**Product**
A small tethered two-legged robot that tap-dances on the spot.

**Who needs it, and why**
A university laboratory studies how partners fall into step with each other. It needs robots that rock from foot to foot in a steady rhythm, strike the floor audibly and respond to a disturbance. Two robots a year are enough. Each must be open to view and easy to alter.

**What it must do**
- Rock from foot to foot and back one to two times a second.
- Lift each foot at least 5 mm clear of the floor, at the foot's lowest point.
- Land on one foot with twice its own weight, again and again.
- Report foot contact, joint angles, and the tilt and rocking of the body.
- Survive a control fault or power cut at full speed without broken parts.

**Limits**
- At most 500 mm tall and 320 mm wide when standing, cables apart, so that two fit side by side on a bench.
- At most 3.5 kg, so that one person can lift it with one hand.

**Fits into**
- A rack with a 24 V, 150 W supply, drive electronics and a computer.
- Cables that hang from a hook above and behind the robot.

**Environment and service**
- Indoors, dry, on a smooth hard floor.
- Laboratory staff change worn parts with hand tools.

**Cost**
A premium research instrument. Sound function comes before cost, but no tooling should be bought for so few.

**Maker**
A prototype workshop with saws, lathes, mills, sheet-metal work, welding, printing and an electronics bench. Outside suppliers offer grinding, cutting, casting, moulding, coating and circuit boards.

---

**What the dance asks**

I carry 2.85 kg in the loads; my first budget was 2.5 kg. A landing at twice the weight is 2 × 2.85 × 9.81 = 56 N on one foot. I take 0.27 of that, 15 N, as side force. With the feet 140 mm apart, lifting one takes 28 N × 0.07 m = 2.0 N m about the other ankle.

**1. Rock the body with a swinging post**

Roll motors at the ankles could shift the weight. Each would need those 2 N m, so a drive of over 0.3 kg would ride on each foot. I use one drive above the hips, which swings a post by ±30°. Its own motor, 124 mm above the axis, is the weight.

Leaning alone is not enough: 0.37 kg × 9.81 × 0.124 m × sin 30° = 0.23 N m. The post must tip the body by reversing hard. I estimate 2.6 N m at 165 rad/s², a thin margin over 2.0. The ankles roll freely.

**2. One motor sets a leg's length**

- A knee motor adds a second drive to each leg.
- A straight slide sees 15 N × 0.214 m = 3.2 N m sideways. With guides 40 mm apart that is 80 N on each, rubbing at every tap.
- I choose two stacked parallelograms, with thigh and shin 107 mm from pin to pin. They keep the foot level fore and aft.

Driving the hip alone would leave the knees free to fold. A side elbow therefore joins a coupler on the thighs to one on the shins. Its three hinges run fore and aft, so the couplers stay above each other and the foot moves straight up. In a landing at 20° it holds 56 × 107 × sin 20° / (31 × cos 20°) = 70 N along its pins.

At 20° the ankle rises 214 × (1 − cos 20°) = 12.9 mm.

**3. Fold the motors back over the hips**

A motor in line with the hip gear would end 111.5 + 85 = 196.5 mm from the middle, making the robot 393 mm wide. A 1:1 belt puts each motor 60 mm above its hip, pointing inward. The width becomes 280 mm over the pulleys.

The belt runs before the reducer. After it, 4.8 N m on a pulley of 12.7 mm radius would pull a 4 mm belt with 377 N. Before it, the pull is about 4 N.

**4. Strain wave gears of size 8**

| | Hip | Torso |
|---|---|---|
| Ratio | 100:1 | 50:1 |
| Joint torque, rated / peak | 2.4 / 4.8 N m | 1.8 / 3.3 N m |
| Joint speed | 230°/s | 344°/s |
| Motor speed at that | 3,830 rpm | 2,870 rpm |
| Motor | 60 W, 85 mN m | 90 W, 100 mN m |

Standing on one leg bent by 20° takes 28 N × 0.214 m × sin 20° = 2.05 N m. A landing takes 4.1 N m. The hip motor needs 48 mN m for the peak, before losses.

The post sweeps 60° in 1.05/6.0 + 6.0/165 = 0.21 s. Two full rocks a second allow 0.25 s.

All three drives share housing, cap, shafts and pulleys. Two dowels and four M2 screws fix the flexspline to its shaft. At 9 N m, on a 9 mm circle, the dowels alone carry 1 kN each.

**5. Keep a landing's side load out of the gear teeth**

Each thigh's hip end takes half of the side moment, 1.6 N m.

- **Rear thigh:** clamped and keyed to the 10 mm output shaft. A third bearing in the inner hip plate gives a span of 23 mm, so the moment puts 70 N on a bearing, plus up to 16 N of direct load. The two bearings in the housing are only 7 mm apart.
- **Front thigh:** F695 bearings with their balls 10 mm apart take 160 N plus 14 N of direct load; they are rated 430 N.
- **Knees:** 0.8 N m gives 80 N plus 14 N on F623 bearings, rated 220 N.

Turned spacers set the end play of each pair. The thighs are 6 mm thick with 12 mm bosses round their bearing pairs. The shins are pairs of 3 mm bars.

**6. Feet that stay flat and feel the floor**

Each foot has a toe bar and a heel bar, with a rubber sole under each tip. The soles stand 54 mm apart across the foot, under an ankle 26 mm high. The foot stays flat until side force roughly equals load. A force pad lies above each sole. A keel on the ankle beam stops the roll at 10°.

**7. Stops for a runaway**

Rubber sleeves on steel pins meet the rear thighs at 27° and the post's tail at 42°. The rack's stop circuit closes the motors over braking resistors and should halt them earlier. If that fails too, I estimate 7.6 N m in a hip gear and 5.9 N m in the torso's, against collision ratings of 9 and 6.6.

**8. Cables and sensing**

- Encoders sit on the motors; potentiometers sit on the output shafts and ankles.
- Two tilt boards and a gyro measure the rocking.
- A junction board gathers the sensor leads into three tether cables; the motors have their own twisted pairs. All hang from above and behind, as the brief asks.
- Foot leads hang in a loop under the hip and are tied to a shin bar.
- The torso's sensor leads pass the deck through a 10 mm bush.

**Making two a year**

- **Frame, legs and feet:** 6061-T6, milled from plate. No tooling is needed. Inside corners keep a cutter's radius, mostly 4.5 mm.
- **Gear housings and caps:** 6061-T6, turned, then drilled. The spline's seat and both output bearing seats are bored in one chucking, because they centre the teeth.
- **Shafts, pins and hip rods:** 303 stainless, turned, with ground journals.
- **Bearing-pair spacers:** 6061-T6, each faced to its own pair.
- **Clamp rings:** hard 301 strip, laser-cut.
- **Potentiometer arm:** 5052 sheet, cut and bent.
- **Soles:** cut from natural rubber sheet.
- **Boards:** FR4, assembled by reflow.
- **Bought:** motors, encoders, gear sets, belts, pulleys, bearings, potentiometers, force pads, bumpers, plugs and fasteners.

**Assembly**

1. Press bearings, dowels and stop pins into their pieces. Fit each pair's spacer.
2. Build the three gears.
3. Pin the side elbows, then each leg from the ankle up. Add the feet.
4. Fix the hip rod in the outer plate and slide the leg onto rod and shaft. Clamp the hub, then add the inner plate and its bearing.
5. Screw both plates under the deck before that bearing's retaining compound sets.
6. Set the hip motors with a gauge over both shafts, then slide on pulleys and belts together.
7. Build the post with its uprights and set it on the deck. Screw the front upright to its block last, so that it lines itself up on the gear.
8. Fit boards, leads and tether.

For service, belts and pulleys slide off outward once their set screws are loose.

**Check against the brief**

| Target | Verdict |
|---|---|
| 500 mm tall | Met: 450 mm standing, about 460 mm at a full 10° sway |
| 320 mm wide | Met: 280 mm standing; a full 10° sway reaches 48 mm further out on one side, so neighbours need that room |
| 3.5 kg | Met on the 2.85 kg estimate; to be weighed |
| 1 to 2 rocks a second | Post drive is fast enough; the rocking isn't shown: a reversal pushes for only 2 × 6.0 / 165 = 0.07 s, so the sway must be worked out from the body's inertia, then tested, also after a push |
| 5 mm foot clearance | Shown only with the body upright: 12.9 mm, less 5.0 mm at the lowest sole with the ankle rolled 10°, leaves 7.9 mm; a lean of 1.0° toward that foot uses up the spare 2.9 mm, so the sway sum must cover it |
| Landing at twice its weight | Static load met by calculation for a flat foot: 4.1 of 4.8 N m at the hip, 174 of 430 N at the front hip bearing; fatigue of thighs and pins over repeated landings must be worked out; toe or heel first is to be tested |
| 24 V, 150 W | All joint peaks together, with the torso at its brief 5 N m, are 2 × 4.8 × 4.0 + 5 × 6.0 = 68 W; whether losses stay within the other 82 W is to be worked out, then tested |
| Fault at full speed | To be tested; the torso gear has the least margin, an estimated 5.9 of 6.6 N m, so the bumpers' stiffness must be measured first and a fall worked out |
| Audible strike | To be tested; the rubber soles soften it, and need a harder face if it is too quiet |
| Sensing | Met: force pads for contact, potentiometers at torso, hips and ankles, two accelerometers and a gyro |
| Open to view, easy to alter | Met: the frame has no covers and is screwed together |
| Service with hand tools | Met for belts, motors, boards and soles; missed for pressed and bonded bearings. With the robots, the workshop therefore supplies spares of the pieces that hold them, with pressed bearings, spacers and pressed pins already in, which adds to the cost; staff then bond the inner hip plate's new bearing in place, as in assembly steps 4 and 5 |
| Cost | Not costed |

Weak spots still open:

- The torso's 4 A peak could put about 5 N m on a blocked post, above the gear's 3.3. The amplifier therefore cuts back to 2.6 A when the encoder stands still, which leaves 5 × 2.6 / 4 = 3.25 N m. That is too close for an estimate: the limit must be set from measured torque.
- There are no brakes, so bent legs sink onto their bumpers without power. The laboratory has yet to say whether that will do.
- With soles of about 100 N/mm each, I estimate that a free drop of 10 mm puts 175 N on each ankle roll bearing if both feet land together, but 250 N if one foot takes it all; the rating is 180 N. After any drop, staff must check that the ankles still roll smoothly, and change a rough bearing with the lug that holds it. Before release, lugs and pins must be redrawn for a bearing rated above 250 N.

design.py (build123d, millimetres) builds the pieces and their assembly, and ends with product, the parts list, where each made piece names the folder of its shop programs. Its other words: bodies: what moves as one, the first standing still; joins: how the copies of a body hold; joints: a tree, each at 0 in the pose drawn; stops: copies that meet at the end of a range; loops: pins that close a linkage; couples: gears, screws, belts and cables; cables: drawn only; order: each copy with the way it comes from, and how far; show: about six seconds of the product at work; yearly: how many are made in a year; spec: the ratings, loads, sizes and flows of such a product; drives: what moves each axis; balances: it walks, flies, swims or balances; tolerances: datums, sizes and fits that matter, by piece. Part 1 of 3:

FILE: design.py
"""Tethered tap-dancing biped: a post that swings sideways on a hip deck, and two legs that shorten in a straight line.

Each leg is two stacked parallelograms. A folding side elbow keeps a coupler on the thigh above a coupler on the shin,
so that one motor sets the leg's length. All three drives are a DC motor, a 1:1 belt and a strain wave gear of size 8.
"""

import math

from build123d import *


# ---- Axes
LEG_X = 70
BAR_Y = 25  # front and rear bars stand this far from the leg's middle
LIMB = 107  # thigh and shin, pin to pin
ANKLE_Z = 26
KNEE_Z = ANKLE_Z + LIMB
HIP_Z = KNEE_Z + LIMB
COUPLER_OFF = 31  # coupler pins above and below the knee
TORSO_Z = 305
HIP_BELT_C, TORSO_BELT_C = 60, 124
TORSO_RANGE, HIP_RANGE, ANKLE_RANGE = 30, 20, 10
TORSO_RATIO, HIP_RATIO = 50, 100
TORSO_STOP, HIP_STOP = 42, 27  # where the bumpers are met: beyond where the stop circuit halts an overrun from full speed

# ---- Fasteners and fits
PITCH = {2: 0.4, 2.5: 0.45, 3: 0.5}
CLEAR = {2: 2.2, 2.5: 2.9, 3: 3.4}
HEAD = {2: (3.8, 1.5), 2.5: (4.5, 2), 3: (5.5, 2.5)}  # ISO 4762: head diameter, key
SINK_D = 5  # counterbore for M2.5
LEAD = 0.3  # lead-in of seats and shaft ends
SLIP, CENTRING = 0.04, 0.01  # play of pilots, off the spigot: of plates, and of what centres a gear's teeth
CENTRING_BAND, DOWEL_POSITION = 0.015, 0.02  # tolerance of the spline's seat and of the cap's spigot in it; of the places of the gear's dowels
DOWEL_D, DOWEL_L, DOWEL_DEPTH = 2.5, 10, 4.5
PRESS = 0.02  # a pin's hole is reamed this much under where it stays, and this much over where a piece comes off it
DOWEL_TIGHT, DOWEL_LOOSE = DOWEL_D - PRESS, DOWEL_D + PRESS
TAP_DEPTH = {2: 5, 2.5: 5, 3: 7}
BEARINGS = {  # bore, outside, width, flange's diameter and thickness
    "Pivot": (3, 8, 4, 9.5, 0.9),  # F693, static rating 180 N
    "Knee": (3, 10, 4, 11.5, 1),  # F623, 220 N
    "Hip": (5, 13, 4, 15, 1),  # F695, 430 N
    "Input": (4, 9, 4, 10.3, 1),  # F684
    "Output": (10, 19, 5, 21, 1),  # F6800, 840 N
    "Cup": (15, 21, 4, 0, 0),  # 6702, 580 N
    "Stub": (8, 14, 4, 0, 0),  # MR148, 385 N
    "Trunnion": (15, 21, 4, 0, 0)}  # 6702
BORE, OUTSIDE, WIDTH, _, FLANGE = (dict(zip(BEARINGS, column)) for column in zip(*BEARINGS.values()))
SEAT_PRESS = 0.01  # the outer rings are pressed in
G6 = {3: 0.005, 4: 0.008, 5: 0.008, 15: 0.01}  # the inner rings slide onto journals that are this much under size, the middle of ISO g6
H5 = 0.004  # the output shaft's journals, which centre the gear's teeth, are a push fit, ISO h5
SEAT = {kind: d - SEAT_PRESS for kind, d in OUTSIDE.items()}
JOURNAL = {kind: d - (H5 if kind in ("Cup", "Output", "Stub") else G6[d]) for kind, d in BORE.items()}
SUNK = {kind: WIDTH[kind] - FLANGE[kind] for kind in BEARINGS}  # how far each goes into its seat
PIN_D, INPUT_D, OUTPUT_D = BORE["Pivot"], BORE["Input"], BORE["Output"]
SHIM_T, SHIM_D = 0.5, 6  # nominal: shims are picked in steps of 0.05 to take up the end play
SPACER_L = 3
CLIP_GROOVE, CLIP_T, GROOVE_W = 2.3, 0.6, 0.65  # DIN 6799
KEY_W, KEY_L, KEY_SUNK, KEYWAY_DEPTH = 3, 10, 1.8, 1.4  # DIN 6885 A: in the shaft, and in the hub
HUB_TOP, SLIT_W, PINCH_H = 13, 1, 8.5  # split hubs: top and pinch screw above the axis
FLAT = 0.3  # depth of the flats under set screws

# ---- Strain wave set, size 8, packed with grease; heights run outward from the circular spline's seat
SPLINE_D, SPLINE_W, SPLINE_PCD, TEETH_D = 30, 4, 25.5, 20.32
CUP_L, CUP_WALL, BOSS_D, BOSS_T, BOSS_BORE, BOSS_PCD = 15, 0.3, 12.5, 1.7, 5, 9
WAVE_D, WAVE_HUB, WAVE_TOP, WAVE_BORE, WAVE_SCREW_Z = 19.5, 8.3, 7.1, 3, 5.55
# The sets bear 3.3 (50:1) and 4.8 N m (100:1) again and again, and 6.6 and 9 in a collision. Two of the boss's six holes are reamed for dowels,
# which take 9 N m with 1 kN each, a third of what shears them; four screws at 1.6 kN each add 4.3 N m of friction
CLAMP_RING_D, CLAMP_RING_T, RING_DOWEL_D = 14, 1.5, 2.7  # hard strip; the dowels pass clear through it
BOSS_DOWEL_DEPTH = 5  # in the output shaft, with play, and bonded with retaining compound and activator, so that the journal round them stays true
WAVE_JOURNAL = WAVE_BORE - G6[WAVE_BORE]

# ---- Gear housing, cap and shafts
GEAR_D, BARREL_D, NECK_D, CUP_ROOM_D = 40, 32, 25, 21.5
MOUTH_Z, SHOULDER_Z, BARREL_END, CUP_ROOM_END = 8, 1.5, -7.5, -16
OUTPUT_LAND, OUTPUT_COLLAR_D, OUTPUT_COLLAR_T, BEARING_GAP = 0.5, 16.5, 1, 2.5
CUP_BEARING_Z = -CUP_L - OUTPUT_LAND - OUTPUT_COLLAR_T
CUP_SEAT_END = CUP_BEARING_Z - WIDTH["Cup"]
HOUSING_END = CUP_SEAT_END - BEARING_GAP - SUNK["Output"]
VENT_D, VENT_Z = 1.5, CUP_SEAT_END - BEARING_GAP / 2
GEAR_PCD = 35
CAP_T, CAP_SPIGOT_L, CAP_PILOT_D, CAP_RECESS_D = 2, 1.5, 17, 11
CAP_RECESS_END = WAVE_TOP + SHIM_T + FLANGE["Input"]
PLATE_T = 4
PLATE_IN = MOUTH_Z + CAP_T
PLATE_OUT = PLATE_IN + PLATE_T
NOSE_END = PLATE_OUT + 5
BAR_T = 6  # thighs and rear upright
HUB_Z = HOUSING_END - FLANGE["Output"] - SHIM_T - BAR_T / 2
KEY_Z = HUB_Z + (BAR_T - KEY_L) / 2
OUTPUT_STEP_Z, STUB_Z, STUB_D, OUTPUT_END = CUP_SEAT_END - 2, KEY_Z - KEY_L / 2 - 1, BORE["Stub"], -50.5  # the stub carries a hip's inner bearing, and turns the potentiometer
OUTPUT_PILOT_L, OUTPUT_TAP, OUTPUT_FLAT_L = 1.5, 5.5, 6.5
INPUT_START, INPUT_END, INPUT_FLAT_L, WAVE_FLAT_L = -2, 38, 10, 3
SPLINE_HOLES, BOSS_HOLES = ([(pcd / 2 * math.cos(math.radians(a)), pcd / 2 * math.sin(math.radians(a))) for a in range(0, 360, 60)] for pcd in (SPLINE_PCD, BOSS_PCD))
BOSS_DOWELS = BOSS_HOLES[::3]
BOSS_SCREWS = [hole for hole in BOSS_HOLES if hole not in BOSS_DOWELS]
GEAR_HOLES = [(GEAR_PCD / 2 * math.cos(math.radians(a)), GEAR_PCD / 2 * math.sin(math.radians(a))) for a in range(45, 360, 90)]

# ---- Belts, pulleys, motors and encoders
BELT_PITCH, BELT_W, BELT_BACK, BELT_LAND = 2, 4, 0.38, 0.254  # GT2
BELT_TOOTH = [(-0.6, 0), (-0.3, 0.68), (0.3, 0.68), (0.6, 0)]
PULLEY_TEETH, PULLEY_FLANGE_D, PULLEY_FACE, PULLEY_HUB_D, PULLEY_L, PULLEY_SCREW_Z = 40, 30, 5, 21, 18, 12.5
PULLEY_FLANGE_T = 1
PULLEY_R = PULLEY_TEETH * BELT_PITCH / (2 * math.pi)
PULLEY_Z = NOSE_END + FLANGE["Input"] + SHIM_T
HIP_MOTOR_D, TORSO_MOTOR_D, MOTOR_L = 30, 35, 71
MOTOR_PILOT_D, MOTOR_PILOT_L, MOTOR_SHAFT_L, MOTOR_TAIL_L, MOTOR_FLAT_L = 13, 2, 27, 10, 12
MOTOR_RING_Z = MOTOR_PILOT_L + 0.5  # the retaining ring on its shaft, on which the pulley's spacer stops
PULLEY_SPACER_L = PULLEY_Z - PLATE_IN - MOTOR_RING_Z
MOTOR_HOLES = [(x, y) for x in (-8, 8) for y in (-8, 8)]
TENSION = 3  # the motor slides this far in its slots
ENCODER_D, ENCODER_BASE_T, ENCODER_L, ENCODER_GRIP = 30, 3, 14, 8
ENCODER_HOLES = [(0, -11), (0, 11)]

# ---- Hip frame
GEAR_X = LEG_X - HUB_Z
DECK_X, DECK_FRONT, DECK_REAR, DECK_T, DECK_Z = GEAR_X + PLATE_IN, -35, 47, 6, 262
DECK_TOP = DECK_Z + DECK_T
TONGUE_X, TONGUE_FRONT = 40, -62
CORNER_R, ROOT_R = 1, 4.5  # inside corners keep the cutter's round
DECK_POCKETS = [(0, -20, 42, 42), (8, 25, 20, 22)] + [(s * x, y, width, length) for s in (-1, 1) for x, y, width, length in (
    (38, 13, 32, 50), (79.5, 9, 28, 68), (26, -51, 22, 16))]  # x, y, width, length, in the underside
DECK_POCKET_DEPTH = 4.5
HIP_PLATE_H = DECK_Z - HIP_Z
OUTER_T, OUTER_DROP = 6, 21
FLANGE_PLAY = 0.5  # the outer plate centres the gear, and only the motor plate holds it endwise
OUTER_X = GEAR_X + SHOULDER_Z - FLANGE_PLAY - OUTER_T / 2
OUTER_WINDOW, OUTER_WINDOW_AT = (24, 27), (-7, -3)
# A landing puts 1.6 N m sideways on each thigh's hip end and 0.8 on each knee: with their balls 10 apart, that is 174 N a bearing at the front hip and 94 at a knee.
# The rear thigh hangs between the gear's bearings and one in the inner plate, 23 apart: 85 N a bearing, and the teeth stay within 0.02 of their centre
EYE_SPACERS = {"Pivot": 1, "Knee": 6, "Hip": 6}  # between the inner rings of a pair; each is faced to its own eye within 0.02, and the pair has 0.07 of end play
EYE_WALL, EYE_PLAY, EYE_RIM, EYE_RELIEF = 1, 0.4, 2, 0.2  # a spacer's wall; its rim's play in the seat, greatest width, and least distance from the outer rings
EYE_T = {kind: 2 * SUNK[kind] + spacer for kind, spacer in EYE_SPACERS.items()}  # the bar or boss that holds the pair
EYE_HALF = {kind: t / 2 + FLANGE[kind] for kind, t in EYE_T.items()}  # from its middle to the bearings' outer faces
INNER_T, INNER_DROP = 5, 11
INNER_REAR, INNER_WINDOW, INNER_WINDOW_AT = 57, (26, 11), (-5, -1.5)
STUB_SEAT_D = OUTSIDE["Stub"] + 0.2  # the play lets the bearing line itself up on the shaft, and is filled with retaining compound
INNER_X = LEG_X - EYE_HALF["Hip"] - SHIM_T - INNER_T / 2
HIP_SCREW_Y, HIP_DOWEL_Y = (-8, 42), (-26, 3)
END_SCREW_Y = (-8, 8)  # from the motor plate's middle
END_SCREW_H = HIP_PLATE_H + DECK_T / 2
PLATE_W, PLATE_OVER = 40, 20
ROD_D, ROD_TAP, ROD_COLLAR_D, ROD_COLLAR_L = 5, 8, 7, 2
ROD_FOOT_D, ROD_FOOT_L, ROD_FLATS = 8, 4, 7  # the shoulder on the outer plate, with flats for a spanner: 23 mm2, or 87 MPa at 2 kN
ROD_SPIGOT_L = OUTER_T - SHIM_T
ROD_WASHER_D, ROD_WASHER_T = 9, 0.8  # ISO 7093 M3
ROD_L = OUTER_X - OUTER_T / 2 - LEG_X - EYE_HALF["Hip"]
ROD_JOURNAL_L = 2 * EYE_HALF["Hip"] + INNER_T  # ends a shim's thickness short of the inner plate's far face
STOP_D, BUMPER_BORE, BUMPER_D = 6, 5.5, 20  # each bumper is a rubber sleeve, stretched over a stop pin, and gives 4 mm
HIP_PIN_L, EAR_LEVER = 20, 27  # a leg that coasts in unbraked, with 0.6 J, stops in 9 degrees and puts 7.6 N m at most through its gear
EAR_L, EAR_DROP, EAR_LOW = 33, 24, -17  # the rear thigh's ears: length and angle of the face that meets the bumper, and underside
STOP_PIN_AT = Vector(EAR_LEVER, BUMPER_D / 2).rotate(Axis.Z, HIP_STOP - EAR_DROP)
STOP_PINS = [(BAR_Y + way * STOP_PIN_AT.X, STOP_PIN_AT.Y) for way in (-1, 1)]

# ---- Torso
TORSO_Y = -23.5  # the circular spline's seat
UPRIGHT_H = TORSO_Z - DECK_TOP
POST_OVER, WAIST = 21, -12  # above the motor; where post and upright begin to narrow
POST_TAIL_W, POST_TAIL_L = 10, 35  # its round end meets the bumpers
POST_CLIP, POST_SINK = (4.5, 80), 2.5
COLUMN_W, UPRIGHT_T, UPRIGHT_OVER, UPRIGHT_LIP_D, ACCESS_D = 24, 5, 22, 19.5, 4
REAR_FOOT_W, REAR_FOOT_H, REAR_SCREW_X, REAR_DOWEL_X = 36, 12, (-7, 7), (-14, 14)
REAR_Y = TORSO_Y - HUB_Z
UPRIGHT_FLOAT = 0.5  # the front upright stands clear of the deck, and its bearing of the cap's shoulder
UPRIGHT_Z = PLATE_OUT + UPRIGHT_FLOAT
BLOCK_T, BLOCK_H, BLOCK_SINK = 12, 18, 4
BLOCK_Y = TORSO_Y - UPRIGHT_Z - UPRIGHT_T - BLOCK_T / 2
BLOCK_HOLES = [(x, h) for x in (-8, 8) for h in (8.5, 14.5)]
BLOCK_SCREW_X, BLOCK_DOWEL_X = (-3, 3), (-9, 9)
BUMPER_PIN_L = 30  # a post that coasts in unbraked, with 0.64 J, stops in 11 degrees and puts 5.9 N m at most through its gear
BUMPER_X = (POST_TAIL_L - POST_TAIL_W / 2) * math.sin(math.radians(TORSO_STOP)) + (POST_TAIL_W + BUMPER_D) / 2
BUMPERS = [(way * BUMPER_X, TORSO_Y - PLATE_IN - PLATE_T / 2) for way in (-1, 1)]

# ---- Legs
THIGH_W, THIGH_EYE_D, HUB_W = 14, 18, 20
BOSS_L = 10  # the thighs' bosses reach this far along the bar from their pins
SHIN_W, SHIN_T = 12, 3
SHIN_X = EYE_HALF["Knee"] + SHIM_T + SHIN_T / 2  # from the leg's middle
UPPER_COUPLER_X = BAR_T / 2 + SPACER_L + EYE_HALF["Pivot"]
LOWER_COUPLER_X = SHIN_X + SHIN_T / 2 + SPACER_L + EYE_HALF["Pivot"]
COUPLER_T, COUPLER_H, COUPLER_L, HINGE_X, LUG_FILLET = EYE_T["Pivot"], 13, 64, 17.5, 3.2
FORK_GAP, FORK_T = 24, SUNK["Pivot"]
KNUCKLE_W, KNUCKLE_D = FORK_GAP - 2 * SHIM_T, 9
HINGE_SHIM_T, SHIM_SEAT_D, FORK_LEAD = 1, SHIM_D + 0.2, 0.5  # a shim lies in a recess in each face of a knuckle, and fills the gap to the inner ring
SHIM_SEAT_DEPTH = HINGE_SHIM_T - SHIM_T
SHIM_SEAT_SPAN = KNUCKLE_W - 2 * SHIM_SEAT_DEPTH
PIN_GRIPS = {"Short": SHIN_T + SPACER_L + 2 * EYE_HALF["Pivot"], "Middle": BAR_T + SPACER_L + 2 * EYE_HALF["Pivot"], "Long": 2 * SHIN_X + SHIN_T, "Hinge": FORK_GAP + 2 * WIDTH["Pivot"]}
PIN_HEAD_D, PIN_HEAD_H, PIN_OVER, PIN_SLOT = 5.5, 2.5, 5, 1
PIN_THREAD = 6
LINK_L, LINK_W, WEB_T, WEB_START = 37, 13, 4, 8
UPPER_WINDOW, WINDOW_R = (15, 11), 3.2  # along the link, across it
HINGE_DX, HINGE_DZ = LOWER_COUPLER_X - UPPER_COUPLER_X, 2 * COUPLER_OFF
ELBOW_ANGLE = math.atan2(HINGE_DX, HINGE_DZ) + math.acos(math.hypot(HINGE_DX, HINGE_DZ) / 2 / LINK_L)  # the upper link, from plumb
UPPER_HINGE = (LEG_X + UPPER_COUPLER_X + HINGE_X, KNEE_Z + COUPLER_OFF)
LOWER_HINGE = (LEG_X + LOWER_COUPLER_X + HINGE_X, KNEE_Z - COUPLER_OFF)
ELBOW = (UPPER_HINGE[0] + LINK_L * math.sin(ELBOW_ANGLE), UPPER_HINGE[1] - LINK_L * math.cos(ELBOW_ANGLE))

# ---- Ankles and feet
BEAM_T, BEAM_L, BEAM_H, KEEL_L, KEEL_DROP = EYE_T["Pivot"], 76, 14, 16, 19  # the keel is the ankle's stop
ROLL_PIN_DEPTH, ROLL_PIN_L, ROLL_FLAT_L, HEEL_PIN_L = 6, 19, 6.5, 12
ROLL_HOLE_D, ROLL_HOLE_DEPTH = 2.97, ROLL_PIN_DEPTH + 0.5
FOOT_Z = 2  # the base's underside
FOOT_W, FOOT_L, FOOT_T, FOOT_WINDOW = 20, 134, 8, (13.7, 68)
FOOT_SCREW_X = (-5, 5)
LUG_W, LUG_T, LUG_SLOT, LUG_SINK = 18, 5, 1, 3
LUG_Y = BEAM_L / 2 + SHIM_T + FLANGE["Pivot"] + LUG_T / 2
LUG_SCREWS = [(x, y) for y in (-LUG_Y, LUG_Y) for x in FOOT_SCREW_X]
LUG_H = ANKLE_Z - FOOT_Z - FOOT_T + LUG_SLOT
TOE_Y, TOE_SPAN, TOE_W, TOE_T, TOE_DROP, TOE_TIP, TOE_FLAT, TOE_BEND_R = 60, 66, 10, 4, 4, 11, 11, 10
TOE_Z = FOOT_Z + FOOT_T - TOE_T  # a bar's underside, in its slot
SLOT_PLAY = 0.1
# The foot stands on four soles, one under each bar's tip, and stays flat until the side force equals its load; a landing's is 0.27 of it
SOLE_X, SOLE_D, SOLE_T = 27, 8.3, 4  # 40 Shore A, 100 N/mm each
SOLE_SEAT_D = 8  # the pocket grips the sole and takes the traction, so that the force pad on its floor is only pressed
PAD_D, PAD_T, PAD_TAIL_W, PAD_TAIL_L, PAD_CRIMP = 7.6, 0.3, 3, 6, (3, 4, 1.5)
PAD_NOTCH_W = PAD_TAIL_W + 0.4  # lets the pad's tail out toward the foot's middle
SOLE_SEAT_DEPTH = SOLE_T + PAD_T - TOE_Z + TOE_DROP
SOLE_SEATS = [(x, -TOE_DROP, 0) for x in (-SOLE_X, SOLE_X)]

# ---- Potentiometers
POT_T, POT_FLAT, POT_TAGS = 8, 0.5, (8, 3, 3)
POTS = {"Ankle": (18, PIN_D, 6.5), "Joint": (28, STUB_D, 11.5)}  # case, bore, screws from the middle
POT_HOLES = {kind: [(-reach, 0), (reach, 0)] for kind, (_, _, reach) in POTS.items()}
POT_Z = OUTPUT_END + OUTPUT_FLAT_L
ARM_W, ARM_T, ARM_R, ARM_LOW, ARM_BAR, ARM_TOP, ARM_BORE = 16, 3, 3, -16, 22, 43, 9  # turns the torso's potentiometer with the post
ARM_HOLES = [(-4, 38), (4, 38)]

# ---- Boards and cable fittings
BOARD_T, BOARD_GAP, MOUNT_T = 1.6, 3, 5
BRACKET_X, BRACKET_W, BRACKET_H = 85, 26, (38, 45)  # inner and outer height
BRACKET_SCREW_X, BRACKET_SPARE = (-7, 7), (-9.5, 34)
BRACKET_Y = DECK_FRONT + MOUNT_T / 2
TILT_SIDE, TILT_AT, TILT_HOLE = 24, (6.5, 28), 8  # the board's middle on its bracket; holes on its diagonal
TILT_HOLES = [(-TILT_HOLE, -TILT_HOLE), (TILT_HOLE, TILT_HOLE)]
BRACKET_HOLES = [(TILT_AT[0], TILT_AT[1] + way * TILT_HOLE * math.sqrt(2)) for way in (-1, 1)]
HANGER_W, HANGER_H, HANGER_SCREW_X = 24, 32, (-3.5, 3.5)
HANGER_WINDOW, HANGER_WINDOW_AT = (18, 13), (0, -17)
HANGER_HOLES = [(x, y) for x in (-8, 8) for y in (-7, -27)]
HANGERS = [(0, TONGUE_FRONT + MOUNT_T / 2), (-36, -17.5), (36, -17.5)]
GYRO_SIZE, GYRO_DROP = (26, 28), 16  # the board's middle under the deck
GYRO_HOLES = [(x, y + GYRO_DROP) for x, y in HANGER_HOLES[::2]]
JUNCTION_SIZE, JUNCTION_DROP = (96, 38), 23
JUNCTION_HOLES = [(hx + x, y + JUNCTION_DROP) for hx, _ in HANGERS[1:] for x, y in HANGER_HOLES if x * hx > 0]
PLUGS = {"Lead": (8, 3.6, 4.2), "Tether": (13.5, 3.7, 6), "Power": (8, 5.5, 6)}  # socket: width, thickness, depth
SOCKET_WALL, PLUG_OUT, PLUG_GRIP = 0.6, 2.5, 0.04
TILT_SOCKET, GYRO_SOCKET = (0, -8.5), (0, -11)
JUNCTION_FRONT = {"right foot": (25, -6), "right tilt": (35.5, -6)}
JUNCTION_ROWS = [("left hip encoder", "torso encoder", "right hip encoder"), ("left hip angle", "torso angle", "right hip angle"), ("left tilt", "left foot", "gyro")]
JUNCTION_BACK = {lead: (14 * (column - 1), 12 - 8 * row) for row, leads in enumerate(JUNCTION_ROWS) for column, lead in enumerate(leads)}
JUNCTION_TETHER = {"encoders": -33, "inertial": -12, "legs": 16}
CLIPS = {"Post": 4, "Deck": 6, "Tether": 7}  # each a little under its bundle
CLIP_W, CLIP_BAND, CLIP_BEND, CLIP_HOLE, CLIP_GRIP, WASHER_T = 10, 1.2, 1, 4.4, 2.6, 0.5
CLIP_REACH, CLIP_H = ({kind: d / 2 + more for kind, d in CLIPS.items()} for more in (8, CLIP_BAND))  # from the cable's axis to the screw, and to the seat
DECK_CLIP, REAR_CLIP_X, REAR_CLIP_TAP = (CLIP_REACH["Deck"], 41), 36, 6
CABLE_HOLE, CABLE_HOLE_D = (-13, 22), 12
BUSH_BORE, BUSH_FLANGE, BUSH_BARB, BUSH_NOSE, BUSH_SLIT = 10, (14, 1), 0.35, 2, 1.5  # a lead's plug, 8.6 across its corners, goes through
TIE_Z, TIE_ROOM = 55, 1.8
POWER_D, LEAD_D, PAD_LEAD_D, TETHER_D, TWIST = 1.5, 1.6, 1, 3.4, 24  # cable diameters; lay of the motor pairs

# ---- The deck's holes
DECK_DOWELS = [(s * x, y) for s in (-1, 1) for x in (INNER_X, OUTER_X) for y in HIP_DOWEL_Y] + [(x, REAR_Y) for x in REAR_DOWEL_X] + [(x, BLOCK_Y) for x in BLOCK_DOWEL_X]
DECK_M3 = [(s * OUTER_X, y) for s in (-1, 1) for y in HIP_SCREW_Y] + [(x, REAR_Y) for x in REAR_SCREW_X]
DECK_M25 = ([(s * INNER_X, y) for s in (-1, 1) for y in HIP_SCREW_Y] + [(s * BRACKET_X + x, BRACKET_Y) for s in (-1, 1) for x in BRACKET_SCREW_X]
            + [(hx + x, hy) for hx, hy in HANGERS for x in HANGER_SCREW_X] + [(x, BLOCK_Y) for x in BLOCK_SCREW_X])

UP, DOWN = (Align.CENTER, Align.CENTER, Align.MIN), (Align.CENTER, Align.CENTER, Align.MAX)
X, Y, Z = Vector(1, 0, 0), Vector(0, 1, 0), Vector(0, 0, 1)


# ---- Features that many pieces share
def at(point, z_dir=Z, x_dir=None):
    return Plane(origin=point, z_dir=z_dir, x_dir=x_dir).location


def holes(d, points, z=0):
    with Locations([(x, y, z) for x, y in points]):
        Hole(d / 2)


def seats(builder, d, points):
    """Reamed or bored through, with a lead-in at both mouths."""
    holes(d, points)
    rims = builder.edges(Select.LAST).filter_by(GeomType.CIRCLE)
    chamfer(rims, LEAD)


def blind(d, depth, way, points, lead=0):
    with Locations([at(point, way) for point in points]):
        Cylinder(d / 2, depth, align=DOWN, mode=Mode.SUBTRACT)
        if lead:
            Cone(d / 2, d / 2 + lead, lead, align=DOWN, mode=Mode.SUBTRACT)


def tapped(thread, way, points, depth=None):
    """Tapped to its depth and drilled two pitches further, in the face that looks along way."""
    depth = depth or TAP_DEPTH[thread]
    blind(thread, depth, way, points)
    blind(thread - PITCH[thread], depth + 2 * PITCH[thread], way, points)


def section(points):
    """A half section (radius, height) for revolving about z."""
    with BuildSketch(Plane.XZ) as half:
        Polygon(*points, align=None)
    return half.sketch


def break_rims(builder, *rims, size=LEAD):
    """Chamfers the circular edges given as (diameter, height)."""
    circles = builder.edges().filter_by(GeomType.CIRCLE)
    chamfer([e for e in circles if any(abs(2 * e.radius - d) < 1e-3 and abs(e.arc_center.Z - z) < 1e-3 for d, z in rims)], size)


def both_sides(half):
    return half + [(-x, y) for x, y in reversed(half)]


def corners(sketch, *points):
    return [v for v in sketch.vertices() if any(math.dist((abs(v.X), v.Y), p) < 1e-3 for p in points)]


def split_hub(builder, width):
    """Keyed to the output shaft and pinched onto it by an M3 screw from +x: at 3 kN the clamp alone holds 9 N m."""
    seats(builder, OUTPUT_D, [(0, 0)])
    Box(OUTPUT_D / 2 + KEYWAY_DEPTH, KEY_W, 2 * BAR_T, align=(Align.MIN, Align.CENTER, Align.CENTER), mode=Mode.SUBTRACT)
    Box(SLIT_W, HUB_TOP + 1, 2 * BAR_T, align=(Align.CENTER, Align.MIN, Align.CENTER), mode=Mode.SUBTRACT)
    blind(CLEAR[3], width / 2, X, [(width / 2, PINCH_H, 0)])
    blind(3, width / 2, -X, [(-width / 2, PINCH_H, 0)])


def motor_slots(height):
    with BuildSketch() as slots:
        with Locations((0, height)):
            SlotCenterToCenter(TENSION, MOTOR_PILOT_D + SLOT_PLAY, rotation=90)
            with Locations(MOTOR_HOLES):
                SlotCenterToCenter(TENSION, CLEAR[2.5], rotation=90)
    return slots.sketch


# ---- Hip frame
def make_deck():
    with BuildPart() as deck:
        with BuildSketch() as plan:
            Polygon(*both_sides([(TONGUE_X, TONGUE_FRONT), (TONGUE_X, DECK_FRONT), (DECK_X, DECK_FRONT), (DECK_X, DECK_REAR)]), align=None)
            fillet(corners(plan, (TONGUE_X, DECK_FRONT)), ROOT_R)
            fillet(corners(plan, (TONGUE_X, TONGUE_FRONT), (DECK_X, DECK_FRONT), (DECK_X, DECK_REAR)), CORNER_R)
        extrude(amount=DECK_T)
        with BuildSketch():
            for x, y, width, length in DECK_POCKETS:
                with Locations((x, y)):
                    RectangleRounded(width, length, ROOT_R)
        extrude(amount=DECK_POCKET_DEPTH, mode=Mode.SUBTRACT)
        seats(deck, CABLE_HOLE_D, [CABLE_HOLE])
        seats(deck, DOWEL_TIGHT, DECK_DOWELS)
        seats(deck, STOP_D - PRESS, BUMPERS)
        holes(CLEAR[3], DECK_M3)
        holes(CLEAR[2.5], DECK_M25)
        holes(3, [DECK_CLIP])
        for s in (-1, 1):
            tapped(3, s * X, [(s * DECK_X, BAR_Y + y, DECK_T / 2) for y in END_SCREW_Y])
        tapped(3, Y, [(REAR_CLIP_X, DECK_REAR, DECK_T / 2)], REAR_CLIP_TAP)
    return deck.part


def hip_plate_outline(drop, rear, window, window_at):
    with BuildSketch() as side:
        with Locations((DECK_FRONT, -drop)):
            RectangleRounded(rear - DECK_FRONT, HIP_PLATE_H + drop, CORNER_R, align=Align.MIN)
        with Locations(window_at):
            RectangleRounded(*window, ROOT_R, mode=Mode.SUBTRACT)
    return side.sketch


def make_outer_hip_plate():
    """The seats of the gear and of the hip rod, which set the base of the leg's parallelogram, are finished in one set-up."""
    with BuildPart() as plate:
        extrude(hip_plate_outline(OUTER_DROP, DECK_REAR, OUTER_WINDOW, OUTER_WINDOW_AT), OUTER_T / 2, both=True)
        seats(plate, BARREL_D, [(BAR_Y, 0)])
        seats(plate, BORE["Hip"], [(-BAR_Y, 0)])
        tapped(3, Y, [(y, HIP_PLATE_H, 0) for y in HIP_SCREW_Y])
        blind(DOWEL_LOOSE, DOWEL_DEPTH, Y, [(y, HIP_PLATE_H, 0) for y in HIP_DOWEL_Y], LEAD)
    return plate.part


def make_inner_hip_plate():
    """Dowelled to the deck like the outer plate. It carries the hip rod's end, the output shaft's inner bearing, the bumpers and the potentiometer."""
    with BuildPart() as plate:
        extrude(hip_plate_outline(INNER_DROP, INNER_REAR, INNER_WINDOW, INNER_WINDOW_AT), INNER_T / 2, both=True)
        seats(plate, STUB_SEAT_D, [(BAR_Y, 0)])
        seats(plate, BORE["Hip"], [(-BAR_Y, 0)])
        seats(plate, STOP_D - PRESS, STOP_PINS)
        holes(2, [(BAR_Y + x, y) for x, y in POT_HOLES["Joint"]])
        tapped(2.5, Y, [(y, HIP_PLATE_H, 0) for y in HIP_SCREW_Y])
        blind(DOWEL_LOOSE, DOWEL_DEPTH, Y, [(y, HIP_PLATE_H, 0) for y in HIP_DOWEL_Y], LEAD)
    return plate.part


def make_motor_plate():
    with BuildPart() as plate:
        with BuildSketch():
            with Locations((0, HIP_BELT_C / 2)):
                RectangleRounded(PLATE_W, HIP_BELT_C + 2 * PLATE_OVER, ROOT_R)
        extrude(amount=PLATE_T)
        extrude(motor_slots(HIP_BELT_C), PLATE_T, mode=Mode.SUBTRACT)
        seats(plate, CAP_PILOT_D, [(0, 0)])
        holes(CLEAR[2.5], GEAR_HOLES)
        holes(CLEAR[3], [(y, END_SCREW_H) for y in END_SCREW_Y])
    return plate.part


def make_hip_rod():
    """The front thigh's axle, with a ground end in a reamed seat of each hip plate."""
    with BuildPart() as rod:
        Cylinder(ROD_D / 2, ROD_L, align=UP)
        Cylinder(ROD_COLLAR_D / 2, ROD_COLLAR_L, align=UP)
        Cylinder(JOURNAL["Hip"] / 2, ROD_JOURNAL_L, align=DOWN)
        with BuildSketch(Plane.XY.offset(ROD_L)):
            Circle(ROD_FOOT_D / 2)
            Rectangle(2 * ROD_FOOT_D, ROD_FLATS, mode=Mode.INTERSECT)
        extrude(amount=-ROD_FOOT_L)
        with Locations((0, 0, ROD_L)):
            Cylinder(JOURNAL["Hip"] / 2, ROD_SPIGOT_L, align=UP)
        break_rims(rod, (JOURNAL["Hip"], -ROD_JOURNAL_L), (JOURNAL["Hip"], ROD_L + ROD_SPIGOT_L))
        tapped(3, Z, [(0, 0, ROD_L + ROD_SPIGOT_L)], ROD_TAP)
        tapped(3, -Z, [(0, 0, -ROD_JOURNAL_L)], ROD_TAP)
    return rod.part


# ---- Torso
def make_post():
    root = (POST_TAIL_W / 2, WAIST - (PLATE_W - POST_TAIL_W) / 2)
    nose = POST_TAIL_W / 2 - POST_TAIL_L
    half = [(POST_TAIL_W / 2, nose), root, (PLATE_W / 2, WAIST), (PLATE_W / 2, TORSO_BELT_C + POST_OVER)]
    with BuildPart() as post:
        with BuildSketch() as front:
            Polygon(*both_sides(half), align=None)
            fillet(corners(front, root), ROOT_R)
            fillet(corners(front, half[2], half[3]), CORNER_R)
            with Locations((0, nose)):
                Circle(POST_TAIL_W / 2)
        extrude(amount=PLATE_T)
        extrude(motor_slots(TORSO_BELT_C), PLATE_T, mode=Mode.SUBTRACT)
        seats(post, CAP_PILOT_D, [(0, 0)])
        holes(CLEAR[2.5], GEAR_HOLES)
        blind(SINK_D, POST_SINK, Z, [(x, y, PLATE_T) for x, y in GEAR_HOLES])
        holes(3, [POST_CLIP])
        holes(2, ARM_HOLES)
    return post.part


def make_front_upright():
    """It lines itself up on the gear's nose, and is screwed to its block only when the torso stands on the deck."""
    root = (COLUMN_W / 2, WAIST - (PLATE_W - COLUMN_W) / 2)
    half = [(COLUMN_W / 2, UPRIGHT_FLOAT - UPRIGHT_H), root, (PLATE_W / 2, WAIST), (PLATE_W / 2, UPRIGHT_OVER)]
    with BuildPart() as upright:
        with BuildSketch() as front:
            Polygon(*both_sides(half), align=None)
            fillet(corners(front, root), ROOT_R)
            fillet(corners(front, half[2], half[3]), CORNER_R)
        extrude(amount=UPRIGHT_T)
        holes(UPRIGHT_LIP_D, [(0, 0)])
        blind(SEAT["Trunnion"], WIDTH["Trunnion"], -Z, [(0, 0, 0)], LEAD)
        holes(ACCESS_D, GEAR_HOLES)
        holes(2.5, [(x, h - UPRIGHT_H) for x, h in BLOCK_HOLES])
    return upright.part


def rear_upright_outline():
    half = [(REAR_FOOT_W / 2, -UPRIGHT_H), (REAR_FOOT_W / 2, REAR_FOOT_H - UPRIGHT_H), (COLUMN_W / 2, REAR_FOOT_H - UPRIGHT_H + (REAR_FOOT_W - COLUMN_W) / 2), (COLUMN_W / 2, HUB_TOP)]
    with BuildSketch() as front:
        Polygon(*both_sides(half), align=None)
        fillet(corners(front, half[2]), ROOT_R)
        fillet(corners(front, half[3]), CORNER_R)
    return front.sketch


def make_rear_upright():
    with BuildPart() as upright:
        extrude(rear_upright_outline(), BAR_T / 2, both=True)
        split_hub(upright, COLUMN_W)
        tapped(3, -Y, [(x, -UPRIGHT_H, 0) for x in REAR_SCREW_X])
        blind(DOWEL_LOOSE, DOWEL_DEPTH, -Y, [(x, -UPRIGHT_H, 0) for x in REAR_DOWEL_X], LEAD)
    return upright.part


def make_pedestal_block():
    with BuildPart() as block:
        with BuildSketch():
            Rectangle(COLUMN_W, BLOCK_H, align=(Align.CENTER, Align.MIN))
        extrude(amount=BLOCK_T / 2, both=True)
        holes(CLEAR[2.5], BLOCK_HOLES)
        blind(SINK_D, BLOCK_SINK, Z, [(x, h, BLOCK_T / 2) for x, h in BLOCK_HOLES])
        tapped(2.5, -Y, [(x, 0, 0) for x in BLOCK_SCREW_X])
        blind(DOWEL_LOOSE, DOWEL_DEPTH, -Y, [(x, 0, 0) for x in BLOCK_DOWEL_X], LEAD)
    return block.part


def make_potentiometer_arm():
    front, rear, top = PLATE_IN - ARM_T, POT_Z + ARM_T, ARM_BAR + ARM_T
    with BuildPart() as arm:
        with BuildSketch(Plane.YZ) as side:
            Polygon((ARM_LOW, POT_Z), (top, POT_Z), (top, front), (ARM_TOP, front), (ARM_TOP, PLATE_IN), (ARM_BAR, PLATE_IN), (ARM_BAR, rear), (ARM_LOW, rear), align=None)
            fillet(corners(side, (ARM_BAR, rear), (top, front)), ARM_R)
            fillet(corners(side, (top, POT_Z), (ARM_BAR, PLATE_IN)), ARM_R + ARM_T)
        extrude(amount=ARM_W / 2, both=True)
        holes(ARM_BORE, [(0, 0)])
        holes(2, [(0, x) for x, _ in POT_HOLES["Joint"]])
        holes(CLEAR[2], ARM_HOLES)
    return arm.part


# ---- Gear
def make_gear_housing():
    """The seats of the circular spline and of both output bearings are bored in one chucking, so the housing alone centres the flexspline."""
    barrel, cup, output = BARREL_D - SLIP / 2, SEAT["Cup"], SEAT["Output"]
    with BuildPart() as housing:
        revolve(section([(output / 2, HOUSING_END), (NECK_D / 2, HOUSING_END), (NECK_D / 2, BARREL_END), (barrel / 2, BARREL_END), (barrel / 2, SHOULDER_Z),
                         (GEAR_D / 2, SHOULDER_Z), (GEAR_D / 2, MOUTH_Z), (SPLINE_D / 2, MOUTH_Z), (SPLINE_D / 2, 0), (CUP_ROOM_D / 2, 0),
                         (CUP_ROOM_D / 2, CUP_ROOM_END), (cup / 2, CUP_ROOM_END - (CUP_ROOM_D - cup) / 2), (cup / 2, CUP_SEAT_END), (output / 2, CUP_SEAT_END)]), Axis.Z)
        break_rims(housing, (output, HOUSING_END), (NECK_D, HOUSING_END), (barrel, BARREL_END), (GEAR_D, SHOULDER_Z), (GEAR_D, MOUTH_Z), (SPLINE_D, MOUTH_Z))
        tapped(2, Z, [(x, y, 0) for x, y in SPLINE_HOLES])
        holes(2.5, GEAR_HOLES)
        blind(VENT_D, NECK_D / 2, -X, [(-NECK_D / 2, 0, VENT_Z)])
    return housing.part


def make_gear_cap():
    spigot, pilot, nose, seat, low = SPLINE_D - CENTRING, CAP_PILOT_D - SLIP, JOURNAL["Trunnion"], SEAT["Input"], MOUTH_Z - CAP_SPIGOT_L
    with BuildPart() as cap:
        revolve(section([(CAP_RECESS_D / 2, low), (spigot / 2, low), (spigot / 2, MOUTH_Z), (GEAR_D / 2, MOUTH_Z), (GEAR_D / 2, PLATE_IN), (pilot / 2, PLATE_IN),
                         (pilot / 2, PLATE_OUT), (nose / 2, PLATE_OUT), (nose / 2, NOSE_END), (seat / 2, NOSE_END),
                         (seat / 2, CAP_RECESS_END), (CAP_RECESS_D / 2, CAP_RECESS_END)]), Axis.Z)
        break_rims(cap, (spigot, low), (GEAR_D, MOUTH_Z), (GEAR_D, PLATE_IN), (pilot, PLATE_OUT), (nose, NOSE_END), (seat, NOSE_END), (seat, CAP_RECESS_END))
        holes(CLEAR[2.5], GEAR_HOLES)
    return cap.part


def make_output_shaft():
    tip, stub, small, large, pilot = STUB_D - SLIP, JOURNAL["Stub"], JOURNAL["Output"], JOURNAL["Cup"], BOSS_BORE - CENTRING
    land, top = -CUP_L - OUTPUT_LAND, OUTPUT_PILOT_L - CUP_L
    with BuildPart() as shaft:
        revolve(section([(0, OUTPUT_END), (tip / 2, OUTPUT_END), (tip / 2, POT_Z), (stub / 2, POT_Z), (stub / 2, STUB_Z),
                         (small / 2, STUB_Z), (small / 2, OUTPUT_STEP_Z), (large / 2, OUTPUT_STEP_Z),
                         (large / 2, CUP_BEARING_Z), (OUTPUT_COLLAR_D / 2, CUP_BEARING_Z), (OUTPUT_COLLAR_D / 2, land), (BOSS_D / 2, land), (BOSS_D / 2, -CUP_L),
                         (pilot / 2, -CUP_L), (pilot / 2, top), (0, top)]), Axis.Z)
        break_rims(shaft, (tip, OUTPUT_END), (small, STUB_Z), (large, OUTPUT_STEP_Z), (pilot, top))
        tapped(2, Z, [(x, y, -CUP_L) for x, y in BOSS_SCREWS], OUTPUT_TAP)
        blind(DOWEL_LOOSE, BOSS_DOWEL_DEPTH + 1, Z, [(x, y, -CUP_L) for x, y in BOSS_DOWELS], LEAD)
        with BuildSketch(Plane.YZ.offset(OUTPUT_D / 2 - KEY_SUNK)):
            with Locations((0, KEY_Z)):
                SlotOverall(KEY_L, KEY_W, rotation=90)
        extrude(amount=KEY_W, mode=Mode.SUBTRACT)
        with Locations((STUB_D / 2 - POT_FLAT, 0, OUTPUT_END)):
            Box(1, STUB_D, OUTPUT_FLAT_L, align=(Align.MIN, Align.CENTER, Align.MIN), mode=Mode.SUBTRACT)
    return shaft.part


def make_input_shaft():
    small, large = WAVE_JOURNAL, JOURNAL["Input"]
    with BuildPart() as shaft:
        revolve(section([(0, INPUT_START), (small / 2, INPUT_START), (small / 2, -GROOVE_W), (CLIP_GROOVE / 2, -GROOVE_W), (CLIP_GROOVE / 2, 0), (small / 2, 0),
                         (small / 2, WAVE_TOP), (large / 2, WAVE_TOP), (large / 2, INPUT_END), (0, INPUT_END)]), Axis.Z)
        break_rims(shaft, (small, INPUT_START), (large, INPUT_END))
        with Locations((INPUT_D / 2 - FLAT, 0, INPUT_END)):
            Box(1, INPUT_D, INPUT_FLAT_L, align=(Align.MIN, Align.CENTER, Align.MAX), mode=Mode.SUBTRACT)
        with Locations((WAVE_BORE / 2 - FLAT, 0, WAVE_SCREW_Z)):
            Box(1, INPUT_D, WAVE_FLAT_L, align=(Align.MIN, Align.CENTER, Align.CENTER), mode=Mode.SUBTRACT)
    return shaft.part


def make_clamp_ring():
    with BuildPart() as ring:
        Cylinder(CLAMP_RING_D / 2, CLAMP_RING_T, align=UP)
        holes(CLEAR[2], BOSS_SCREWS)
        holes(RING_DOWEL_D, BOSS_DOWELS)
    return ring.part


# ---- Leg
def thin_bar(start, end):
    """Takes a thigh down from its bosses' thickness to the bar's, on both sides."""
    for way, align in ((1, Align.MIN), (-1, Align.MAX)):
        with Locations((0, start, way * BAR_T / 2)):
            Box(LIMB, end - start, BAR_T, align=(Align.CENTER, Align.MIN, align), mode=Mode.SUBTRACT)


def rear_thigh_outline():
    drop = math.radians(EAR_DROP)
    root, tip = (HUB_W / 2, -HUB_W / 2 * math.tan(drop)), (EAR_L * math.cos(drop), -EAR_L * math.sin(drop))
    half = [(THIGH_W / 2, -LIMB), (THIGH_W / 2, EAR_LOW), (tip[0], EAR_LOW), tip, root, (HUB_W / 2, HUB_TOP)]
    with BuildSketch() as side:
        Polygon(*both_sides(half), align=None)
        fillet(corners(side, half[1], root), ROOT_R)
        fillet(corners(side, half[2], tip, half[5]), CORNER_R)
        with Locations((0, -LIMB)):
            Circle(THIGH_W / 2)
    return side.sketch


def make_rear_thigh():
    with BuildPart() as thigh:
        extrude(rear_thigh_outline(), EYE_T["Knee"] / 2, both=True)
        thin_bar(BOSS_L - LIMB, HUB_TOP + 1)
        split_hub(thigh, HUB_W)
        seats(thigh, SEAT["Knee"], [(0, -LIMB)])
        seats(thigh, PIN_D, [(0, COUPLER_OFF - LIMB)])
    return thigh.part


def front_thigh_outline():
    with BuildSketch() as side:
        with Locations((0, -LIMB / 2)):
            SlotCenterToCenter(LIMB, THIGH_W, rotation=90)
        Circle(THIGH_EYE_D / 2)
        fillet(corners(side, (THIGH_W / 2, -math.sqrt(THIGH_EYE_D ** 2 - THIGH_W ** 2) / 2)), ROOT_R)
    return side.sketch


def make_front_thigh():
    with BuildPart() as thigh:
        extrude(front_thigh_outline(), EYE_T["Knee"] / 2, both=True)
        thin_bar(BOSS_L - LIMB, -BOSS_L)
        seats(thigh, SEAT["Hip"], [(0, 0)])
        seats(thigh, SEAT["Knee"], [(0, -LIMB)])
        seats(thigh, PIN_D, [(0, COUPLER_OFF - LIMB)])
    return thigh.part


def make_shin_bar():
    with BuildPart() as bar:
        with BuildSketch():
            with Locations((0, -LIMB / 2)):
                SlotCenterToCenter(LIMB, SHIN_W, rotation=90)
        extrude(amount=SHIN_T / 2, both=True)
        seats(bar, PIN_D, [(0, 0), (0, -COUPLER_OFF), (0, -LIMB)])
    return bar.part


def coupler_plan(width, reach, gap=0):
    """The coupler's bar, with a knuckle or (given a gap) a fork toward +x."""
    with BuildSketch() as plan:
        Rectangle(COUPLER_T, COUPLER_L)
        Rectangle(reach, width, align=(Align.MIN, Align.CENTER))
        if gap:
            with Locations((COUPLER_T / 2, 0)):
                Rectangle(reach, gap, align=(Align.MIN, Align.CENTER), mode=Mode.SUBTRACT)
            chamfer([v for v in plan.vertices().group_by(Axis.X)[-1] if abs(abs(v.Y) - gap / 2) < 1e-3], FORK_LEAD)
        fillet([v for v in plan.vertices() if abs(v.X - COUPLER_T / 2) < 1e-3 and abs(v.Y) < BAR_Y], LUG_FILLET)
    return plan.sketch


def cross_seats(d, way, thickness, points):
    """Reamed through along way, with a lead-in on both outer faces."""
    for side in (way, -way):
        blind(d, thickness, side, [Vector(point) + side * thickness / 2 for point in points], LEAD)


def knuckle_holes(way, points):
    """A hinge pin's hole along way, with a shim's recess at each mouth."""
    cross_seats(PIN_D, way, SHIM_SEAT_SPAN, points)
    for side in (way, -way):
        blind(SHIM_SEAT_D, SHIM_SEAT_DEPTH, side, [Vector(point) + side * KNUCKLE_W / 2 for point in points])


def make_upper_coupler():
    with BuildPart() as coupler:
        extrude(coupler_plan(FORK_GAP + 2 * FORK_T, HINGE_X + COUPLER_H / 2, FORK_GAP), COUPLER_H / 2, both=True)
        cross_seats(SEAT["Pivot"], X, COUPLER_T, [(0, -BAR_Y, 0), (0, BAR_Y, 0)])
        cross_seats(SEAT["Pivot"], Y, FORK_GAP + 2 * FORK_T, [(HINGE_X, 0, 0)])
    return coupler.part


def make_lower_coupler():
    with BuildPart() as coupler:
        extrude(coupler_plan(KNUCKLE_W, HINGE_X + KNUCKLE_D / 2), COUPLER_H / 2, both=True)
        cross_seats(SEAT["Pivot"], X, COUPLER_T, [(0, -BAR_Y, 0), (0, BAR_Y, 0)])
        knuckle_holes(Y, [(HINGE_X, 0, 0)])
    return coupler.part


def make_upper_link():
    with BuildPart() as link:
        with BuildSketch() as side:
            with Locations((0, 0), (LINK_L, 0)):
                Circle(KNUCKLE_D / 2)
            with Locations((0, KNUCKLE_D / 2)):
                Rectangle(LINK_L, WEB_T, align=(Align.MIN, Align.MAX))
            fillet([v for v in side.vertices() if abs(v.Y - KNUCKLE_D / 2 + WEB_T) < 1e-3], ROOT_R)
        extrude(amount=KNUCKLE_W / 2, both=True)
        with BuildSketch(Plane.XZ):
            with Locations((LINK_L / 2, 0)):
                RectangleRounded(*UPPER_WINDOW, WINDOW_R)
        extrude(amount=LINK_W, both=True, mode=Mode.SUBTRACT)
        knuckle_holes(Z, [(0, 0, 0), (LINK_L, 0, 0)])
    return link.part


def make_lower_link():
    with BuildPart() as link:
        with BuildSketch():
            with Locations((LINK_L / 2, 0)):
                RectangleRounded(LINK_L + LINK_W, LINK_W, 2 * CORNER_R)
        extrude(amount=FORK_GAP / 2 + FORK_T, both=True)
        seats(link, SEAT["Pivot"], [(0, 0), (LINK_L, 0)])
        with BuildSketch(Plane.ZY.offset(-LINK_L / 2)):
            Polygon(*both_sides([(FORK_GAP / 2, WEB_T - LINK_W / 2), (FORK_GAP / 2, LINK_W / 2 - FORK_LEAD), (FORK_GAP / 2 + FORK_LEAD, LINK_W / 2)]), align=None)
        extrude(amount=LINK_L, both=True, mode=Mode.SUBTRACT)
        with BuildSketch(Plane.XZ):
            with Locations((0, 0), (LINK_L, 0)):
                RectangleRounded(2 * WEB_START + 2 * WINDOW_R, FORK_GAP, WINDOW_R)
        extrude(amount=LINK_W, both=True, mode=Mode.SUBTRACT)
    return link.part


def make_pivot_pin(grip):
    with BuildPart() as pin:
        Cylinder(PIN_HEAD_D / 2, PIN_HEAD_H, align=UP)
        Cylinder(JOURNAL["Pivot"] / 2, grip + PIN_OVER, align=DOWN)
        break_rims(pin, (PIN_HEAD_D, PIN_HEAD_H), (JOURNAL["Pivot"], -grip - PIN_OVER))
        with Locations((0, 0, PIN_HEAD_H)):
            Box(2 * PIN_HEAD_D, PIN_SLOT, PIN_SLOT, align=DOWN, mode=Mode.SUBTRACT)
    return pin.part


def make_short_pivot_pin():
    return make_pivot_pin(PIN_GRIPS["Short"])


def make_middle_pivot_pin():
    return make_pivot_pin(PIN_GRIPS["Middle"])


def make_long_pivot_pin():
    return make_pivot_pin(PIN_GRIPS["Long"])


def make_hinge_pin():
    return make_pivot_pin(PIN_GRIPS["Hinge"])


def spacer_sizes(kind):
    """An eye's spacer: bore, diameter of the ends, diameter of the rim, and how far the rim stands back from each end."""
    return BORE[kind] + SLOT_PLAY, BORE[kind] + 2 * EYE_WALL, OUTSIDE[kind] - EYE_PLAY, max((EYE_SPACERS[kind] - EYE_RIM) / 2, EYE_RELIEF)

def make_eye_spacer(kind):
    """Its ends bear on the inner rings only; its rim keeps it in line in the seat until the pin comes."""
    bore, ends, rim, relief = spacer_sizes(kind)
    with BuildPart() as spacer:
        Cylinder(ends / 2, EYE_SPACERS[kind], align=UP)
        with Locations((0, 0, relief)):
            Cylinder(rim / 2, EYE_SPACERS[kind] - 2 * relief, align=UP)
        Hole(bore / 2)
    return spacer.part


def make_eye_shim():
    return make_eye_spacer("Pivot")


def make_knee_spacer():
    return make_eye_spacer("Knee")


def make_hip_spacer():
    return make_eye_spacer("Hip")


# ---- Ankle and foot
def make_ankle_beam():
    with BuildPart() as beam:
        with BuildSketch() as side:
            RectangleRounded(BEAM_L, BEAM_H, CORNER_R)
            RectangleRounded(KEEL_L, KEEL_DROP, CORNER_R, align=(Align.CENTER, Align.MAX))
            fillet(corners(side, (KEEL_L / 2, -BEAM_H / 2)), ROOT_R)
        extrude(amount=BEAM_T / 2, both=True)
        seats(beam, SEAT["Pivot"], [(-BAR_Y, 0), (BAR_Y, 0)])
        for s in (-1, 1):
            blind(ROLL_HOLE_D, ROLL_HOLE_DEPTH, s * X, [(s * BEAM_L / 2, 0, 0)], LEAD)
    return beam.part


def make_sensor_pin():
    with BuildPart() as pin:
        add(make_dowel(JOURNAL["Pivot"], ROLL_PIN_L))
        with Locations((PIN_D / 2 - POT_FLAT, 0, ROLL_PIN_L)):
            Box(1, PIN_D, ROLL_FLAT_L, align=(Align.MIN, Align.CENTER, Align.MAX), mode=Mode.SUBTRACT)
    return pin.part


def make_heel_pin():
    return make_dowel(JOURNAL["Pivot"], HEEL_PIN_L)


def make_foot_base():
    with BuildPart() as base:
        with BuildSketch():
            RectangleRounded(FOOT_W, FOOT_L, CORNER_R)
            RectangleRounded(*FOOT_WINDOW, ROOT_R, mode=Mode.SUBTRACT)
        extrude(amount=FOOT_T)
        for y, width, depth in ((TOE_Y, TOE_W, TOE_T), (LUG_Y, LUG_T, LUG_SLOT)):
            with Locations((0, -y, FOOT_T), (0, y, FOOT_T)):
                Box(2 * FOOT_W, width + SLOT_PLAY, depth, align=DOWN, mode=Mode.SUBTRACT)
        holes(2.5, [(x, y) for x in FOOT_SCREW_X for y in (-TOE_Y, TOE_Y)])
        holes(CLEAR[2.5], LUG_SCREWS)
        blind(SINK_D, LUG_SINK, -Z, [(x, y, 0) for x, y in LUG_SCREWS])
    return base.part


def make_foot_lug():
    with BuildPart() as lug:
        with BuildSketch():
            Circle(LUG_W / 2)
            Rectangle(LUG_W, LUG_H, align=(Align.CENTER, Align.MAX))
        extrude(amount=LUG_T / 2, both=True)
        seats(lug, SEAT["Pivot"], [(0, 0)])
        holes(2, POT_HOLES["Ankle"])
        tapped(2.5, -Y, [(x, -LUG_H, 0) for x in FOOT_SCREW_X])
    return lug.part


def foot_bar_outline():
    tip = TOE_SPAN / 2
    half = [(TOE_FLAT, 0), (tip - TOE_TIP, -TOE_DROP), (tip, -TOE_DROP), (tip, TOE_T - TOE_DROP), (TOE_FLAT, TOE_T)]
    with BuildSketch() as front:
        Polygon(*both_sides(half), align=None)
        fillet(corners(front, half[0]), ROOT_R)
        fillet(corners(front, half[4]), TOE_BEND_R)
        fillet(corners(front, half[2], half[3]), CORNER_R)
    return front.sketch


def make_foot_bar():
    with BuildPart() as bar:
        extrude(foot_bar_outline(), TOE_W / 2, both=True)
        blind(CLEAR[2.5], TOE_T, Y, [(x, TOE_T, 0) for x in FOOT_SCREW_X])
        blind(SOLE_SEAT_D, SOLE_SEAT_DEPTH, -Y, SOLE_SEATS, LEAD)
        with Locations(SOLE_SEATS):
            Box(PAD_NOTCH_W, SOLE_SEAT_DEPTH, TOE_W, align=(Align.CENTER, Align.MIN, Align.MAX), mode=Mode.SUBTRACT)
    return bar.part


def make_sole():
    with BuildPart() as sole:
        with BuildSketch():
            Circle(SOLE_D / 2)
        extrude(amount=SOLE_T)
    return sole.part


# ---- Boards and their mounts
def make_sensor_bracket():
    with BuildPart() as bracket:
        with BuildSketch() as front:
            Polygon((-BRACKET_W / 2, 0), (BRACKET_W / 2, 0), (BRACKET_W / 2, BRACKET_H[1]), (-BRACKET_W / 2, BRACKET_H[0]), align=None)
            fillet(front.vertices().sort_by(Axis.Y)[2:], CORNER_R)
        extrude(amount=MOUNT_T / 2, both=True)
        holes(2, BRACKET_HOLES)
        holes(CLEAR[2.5], [BRACKET_SPARE])
        tapped(2.5, -Y, [(x, 0, 0) for x in BRACKET_SCREW_X])
    return bracket.part


def make_board_hanger():
    with BuildPart() as hanger:
        with BuildSketch():
            RectangleRounded(HANGER_W, HANGER_H, CORNER_R, align=(Align.CENTER, Align.MAX))
            with Locations(HANGER_WINDOW_AT):
                RectangleRounded(*HANGER_WINDOW, ROOT_R, mode=Mode.SUBTRACT)
        extrude(amount=MOUNT_T / 2, both=True)
        holes(2, HANGER_HOLES)
        tapped(2.5, Y, [(x, 0, 0) for x in HANGER_SCREW_X])
    return hanger.part


def make_board(size, points):
    with BuildPart() as board:
        Box(*size, BOARD_T, align=UP)
        holes(CLEAR[2], points)
    return board.part


def make_tilt_board():
    return make_board((TILT_SIDE, TILT_SIDE), TILT_HOLES)


def make_gyro_board():
    return make_board(GYRO_SIZE, GYRO_HOLES)


def make_junction_board():
    return make_board(JUNCTION_SIZE, JUNCTION_HOLES)


# ---- Bought parts
def make_tube(bore, d, length):
    with BuildPart() as tube:
        Cylinder(d / 2, length, align=UP)
        Hole(bore / 2)
    return tube.part


def make_screw(thread, length):
    head, key = HEAD[thread]
    with BuildPart() as screw:
        Cylinder(head / 2, thread, align=UP)
        Cylinder(thread / 2, length, align=DOWN)
        break_rims(screw, (head, thread), (thread, -length), size=thread / 10)
        with BuildSketch(Plane.XY.offset(thread)):
            RegularPolygon(key / 2, 6, major_radius=False)
        extrude(amount=-0.55 * thread, mode=Mode.SUBTRACT)
    return screw.part


def make_motor_screw():
    """With its captive washer. A straight socket drives it before the pulley goes on; later, an open spanner reaches it behind the pulley."""
    with BuildPart() as screw:
        with BuildSketch():
            RegularPolygon(2.5, 6, major_radius=False)
        extrude(amount=WASHER_T + 1.7)
        revolve(section([(0, 0), (3, 0), (3, WASHER_T + 1.3), (2.5, WASHER_T + 1.7), (0, WASHER_T + 1.7)]), Axis.Z, mode=Mode.INTERSECT)
        Cylinder(3, WASHER_T, align=UP)
        Cylinder(1.25, 8 - WASHER_T, align=DOWN)
        break_rims(screw, (2.5, WASHER_T - 8))
    return screw.part


def make_set_screw(thread, length):
    with BuildPart() as screw:
        Cylinder(thread / 2, length, align=DOWN)
        break_rims(screw, (thread, -length), size=0.12 * thread)
        with BuildSketch():
            RegularPolygon(thread / 4, 6, major_radius=False)
        extrude(amount=-0.4 * length, mode=Mode.SUBTRACT)
    return screw.part


def make_lock_nut():
    with BuildPart() as nut:
        with BuildSketch():
            RegularPolygon(2.75, 6, major_radius=False)
        extrude(amount=2.4)
        revolve(section([(1.5, 0), (2.75, 0), (3.3, 0.4), (3.3, 2), (2.75, 2.4), (1.5, 2.4)]), Axis.Z, mode=Mode.INTERSECT)
        revolve(section([(1.5, 2.4), (2.6, 2.4), (2.2, 4), (1.5, 4)]), Axis.Z)  # the crown, with its nylon ring
    return nut.part


def make_dowel(d, length):
    with BuildPart() as dowel:
        Cylinder(d / 2, length, align=UP)
        break_rims(dowel, (d, 0), (d, length), size=d / 10)
    return dowel.part


def make_key():
    with BuildPart() as key:
        with BuildSketch():
            SlotOverall(KEY_L, KEY_W)
        extrude(amount=KEY_W)
        chamfer(key.edges().filter_by(Plane.XY), 0.2)
    return key.part


def make_e_clip():
    with BuildPart() as clip:
        with BuildSketch():
            Circle(3)
            Circle(CLIP_GROOVE / 2, mode=Mode.SUBTRACT)
            Polygon((0, -0.97), (3.5, -1.3), (3.5, 1.3), (0, 0.97), align=None, mode=Mode.SUBTRACT)
        extrude(amount=CLIP_T)
    return clip.part
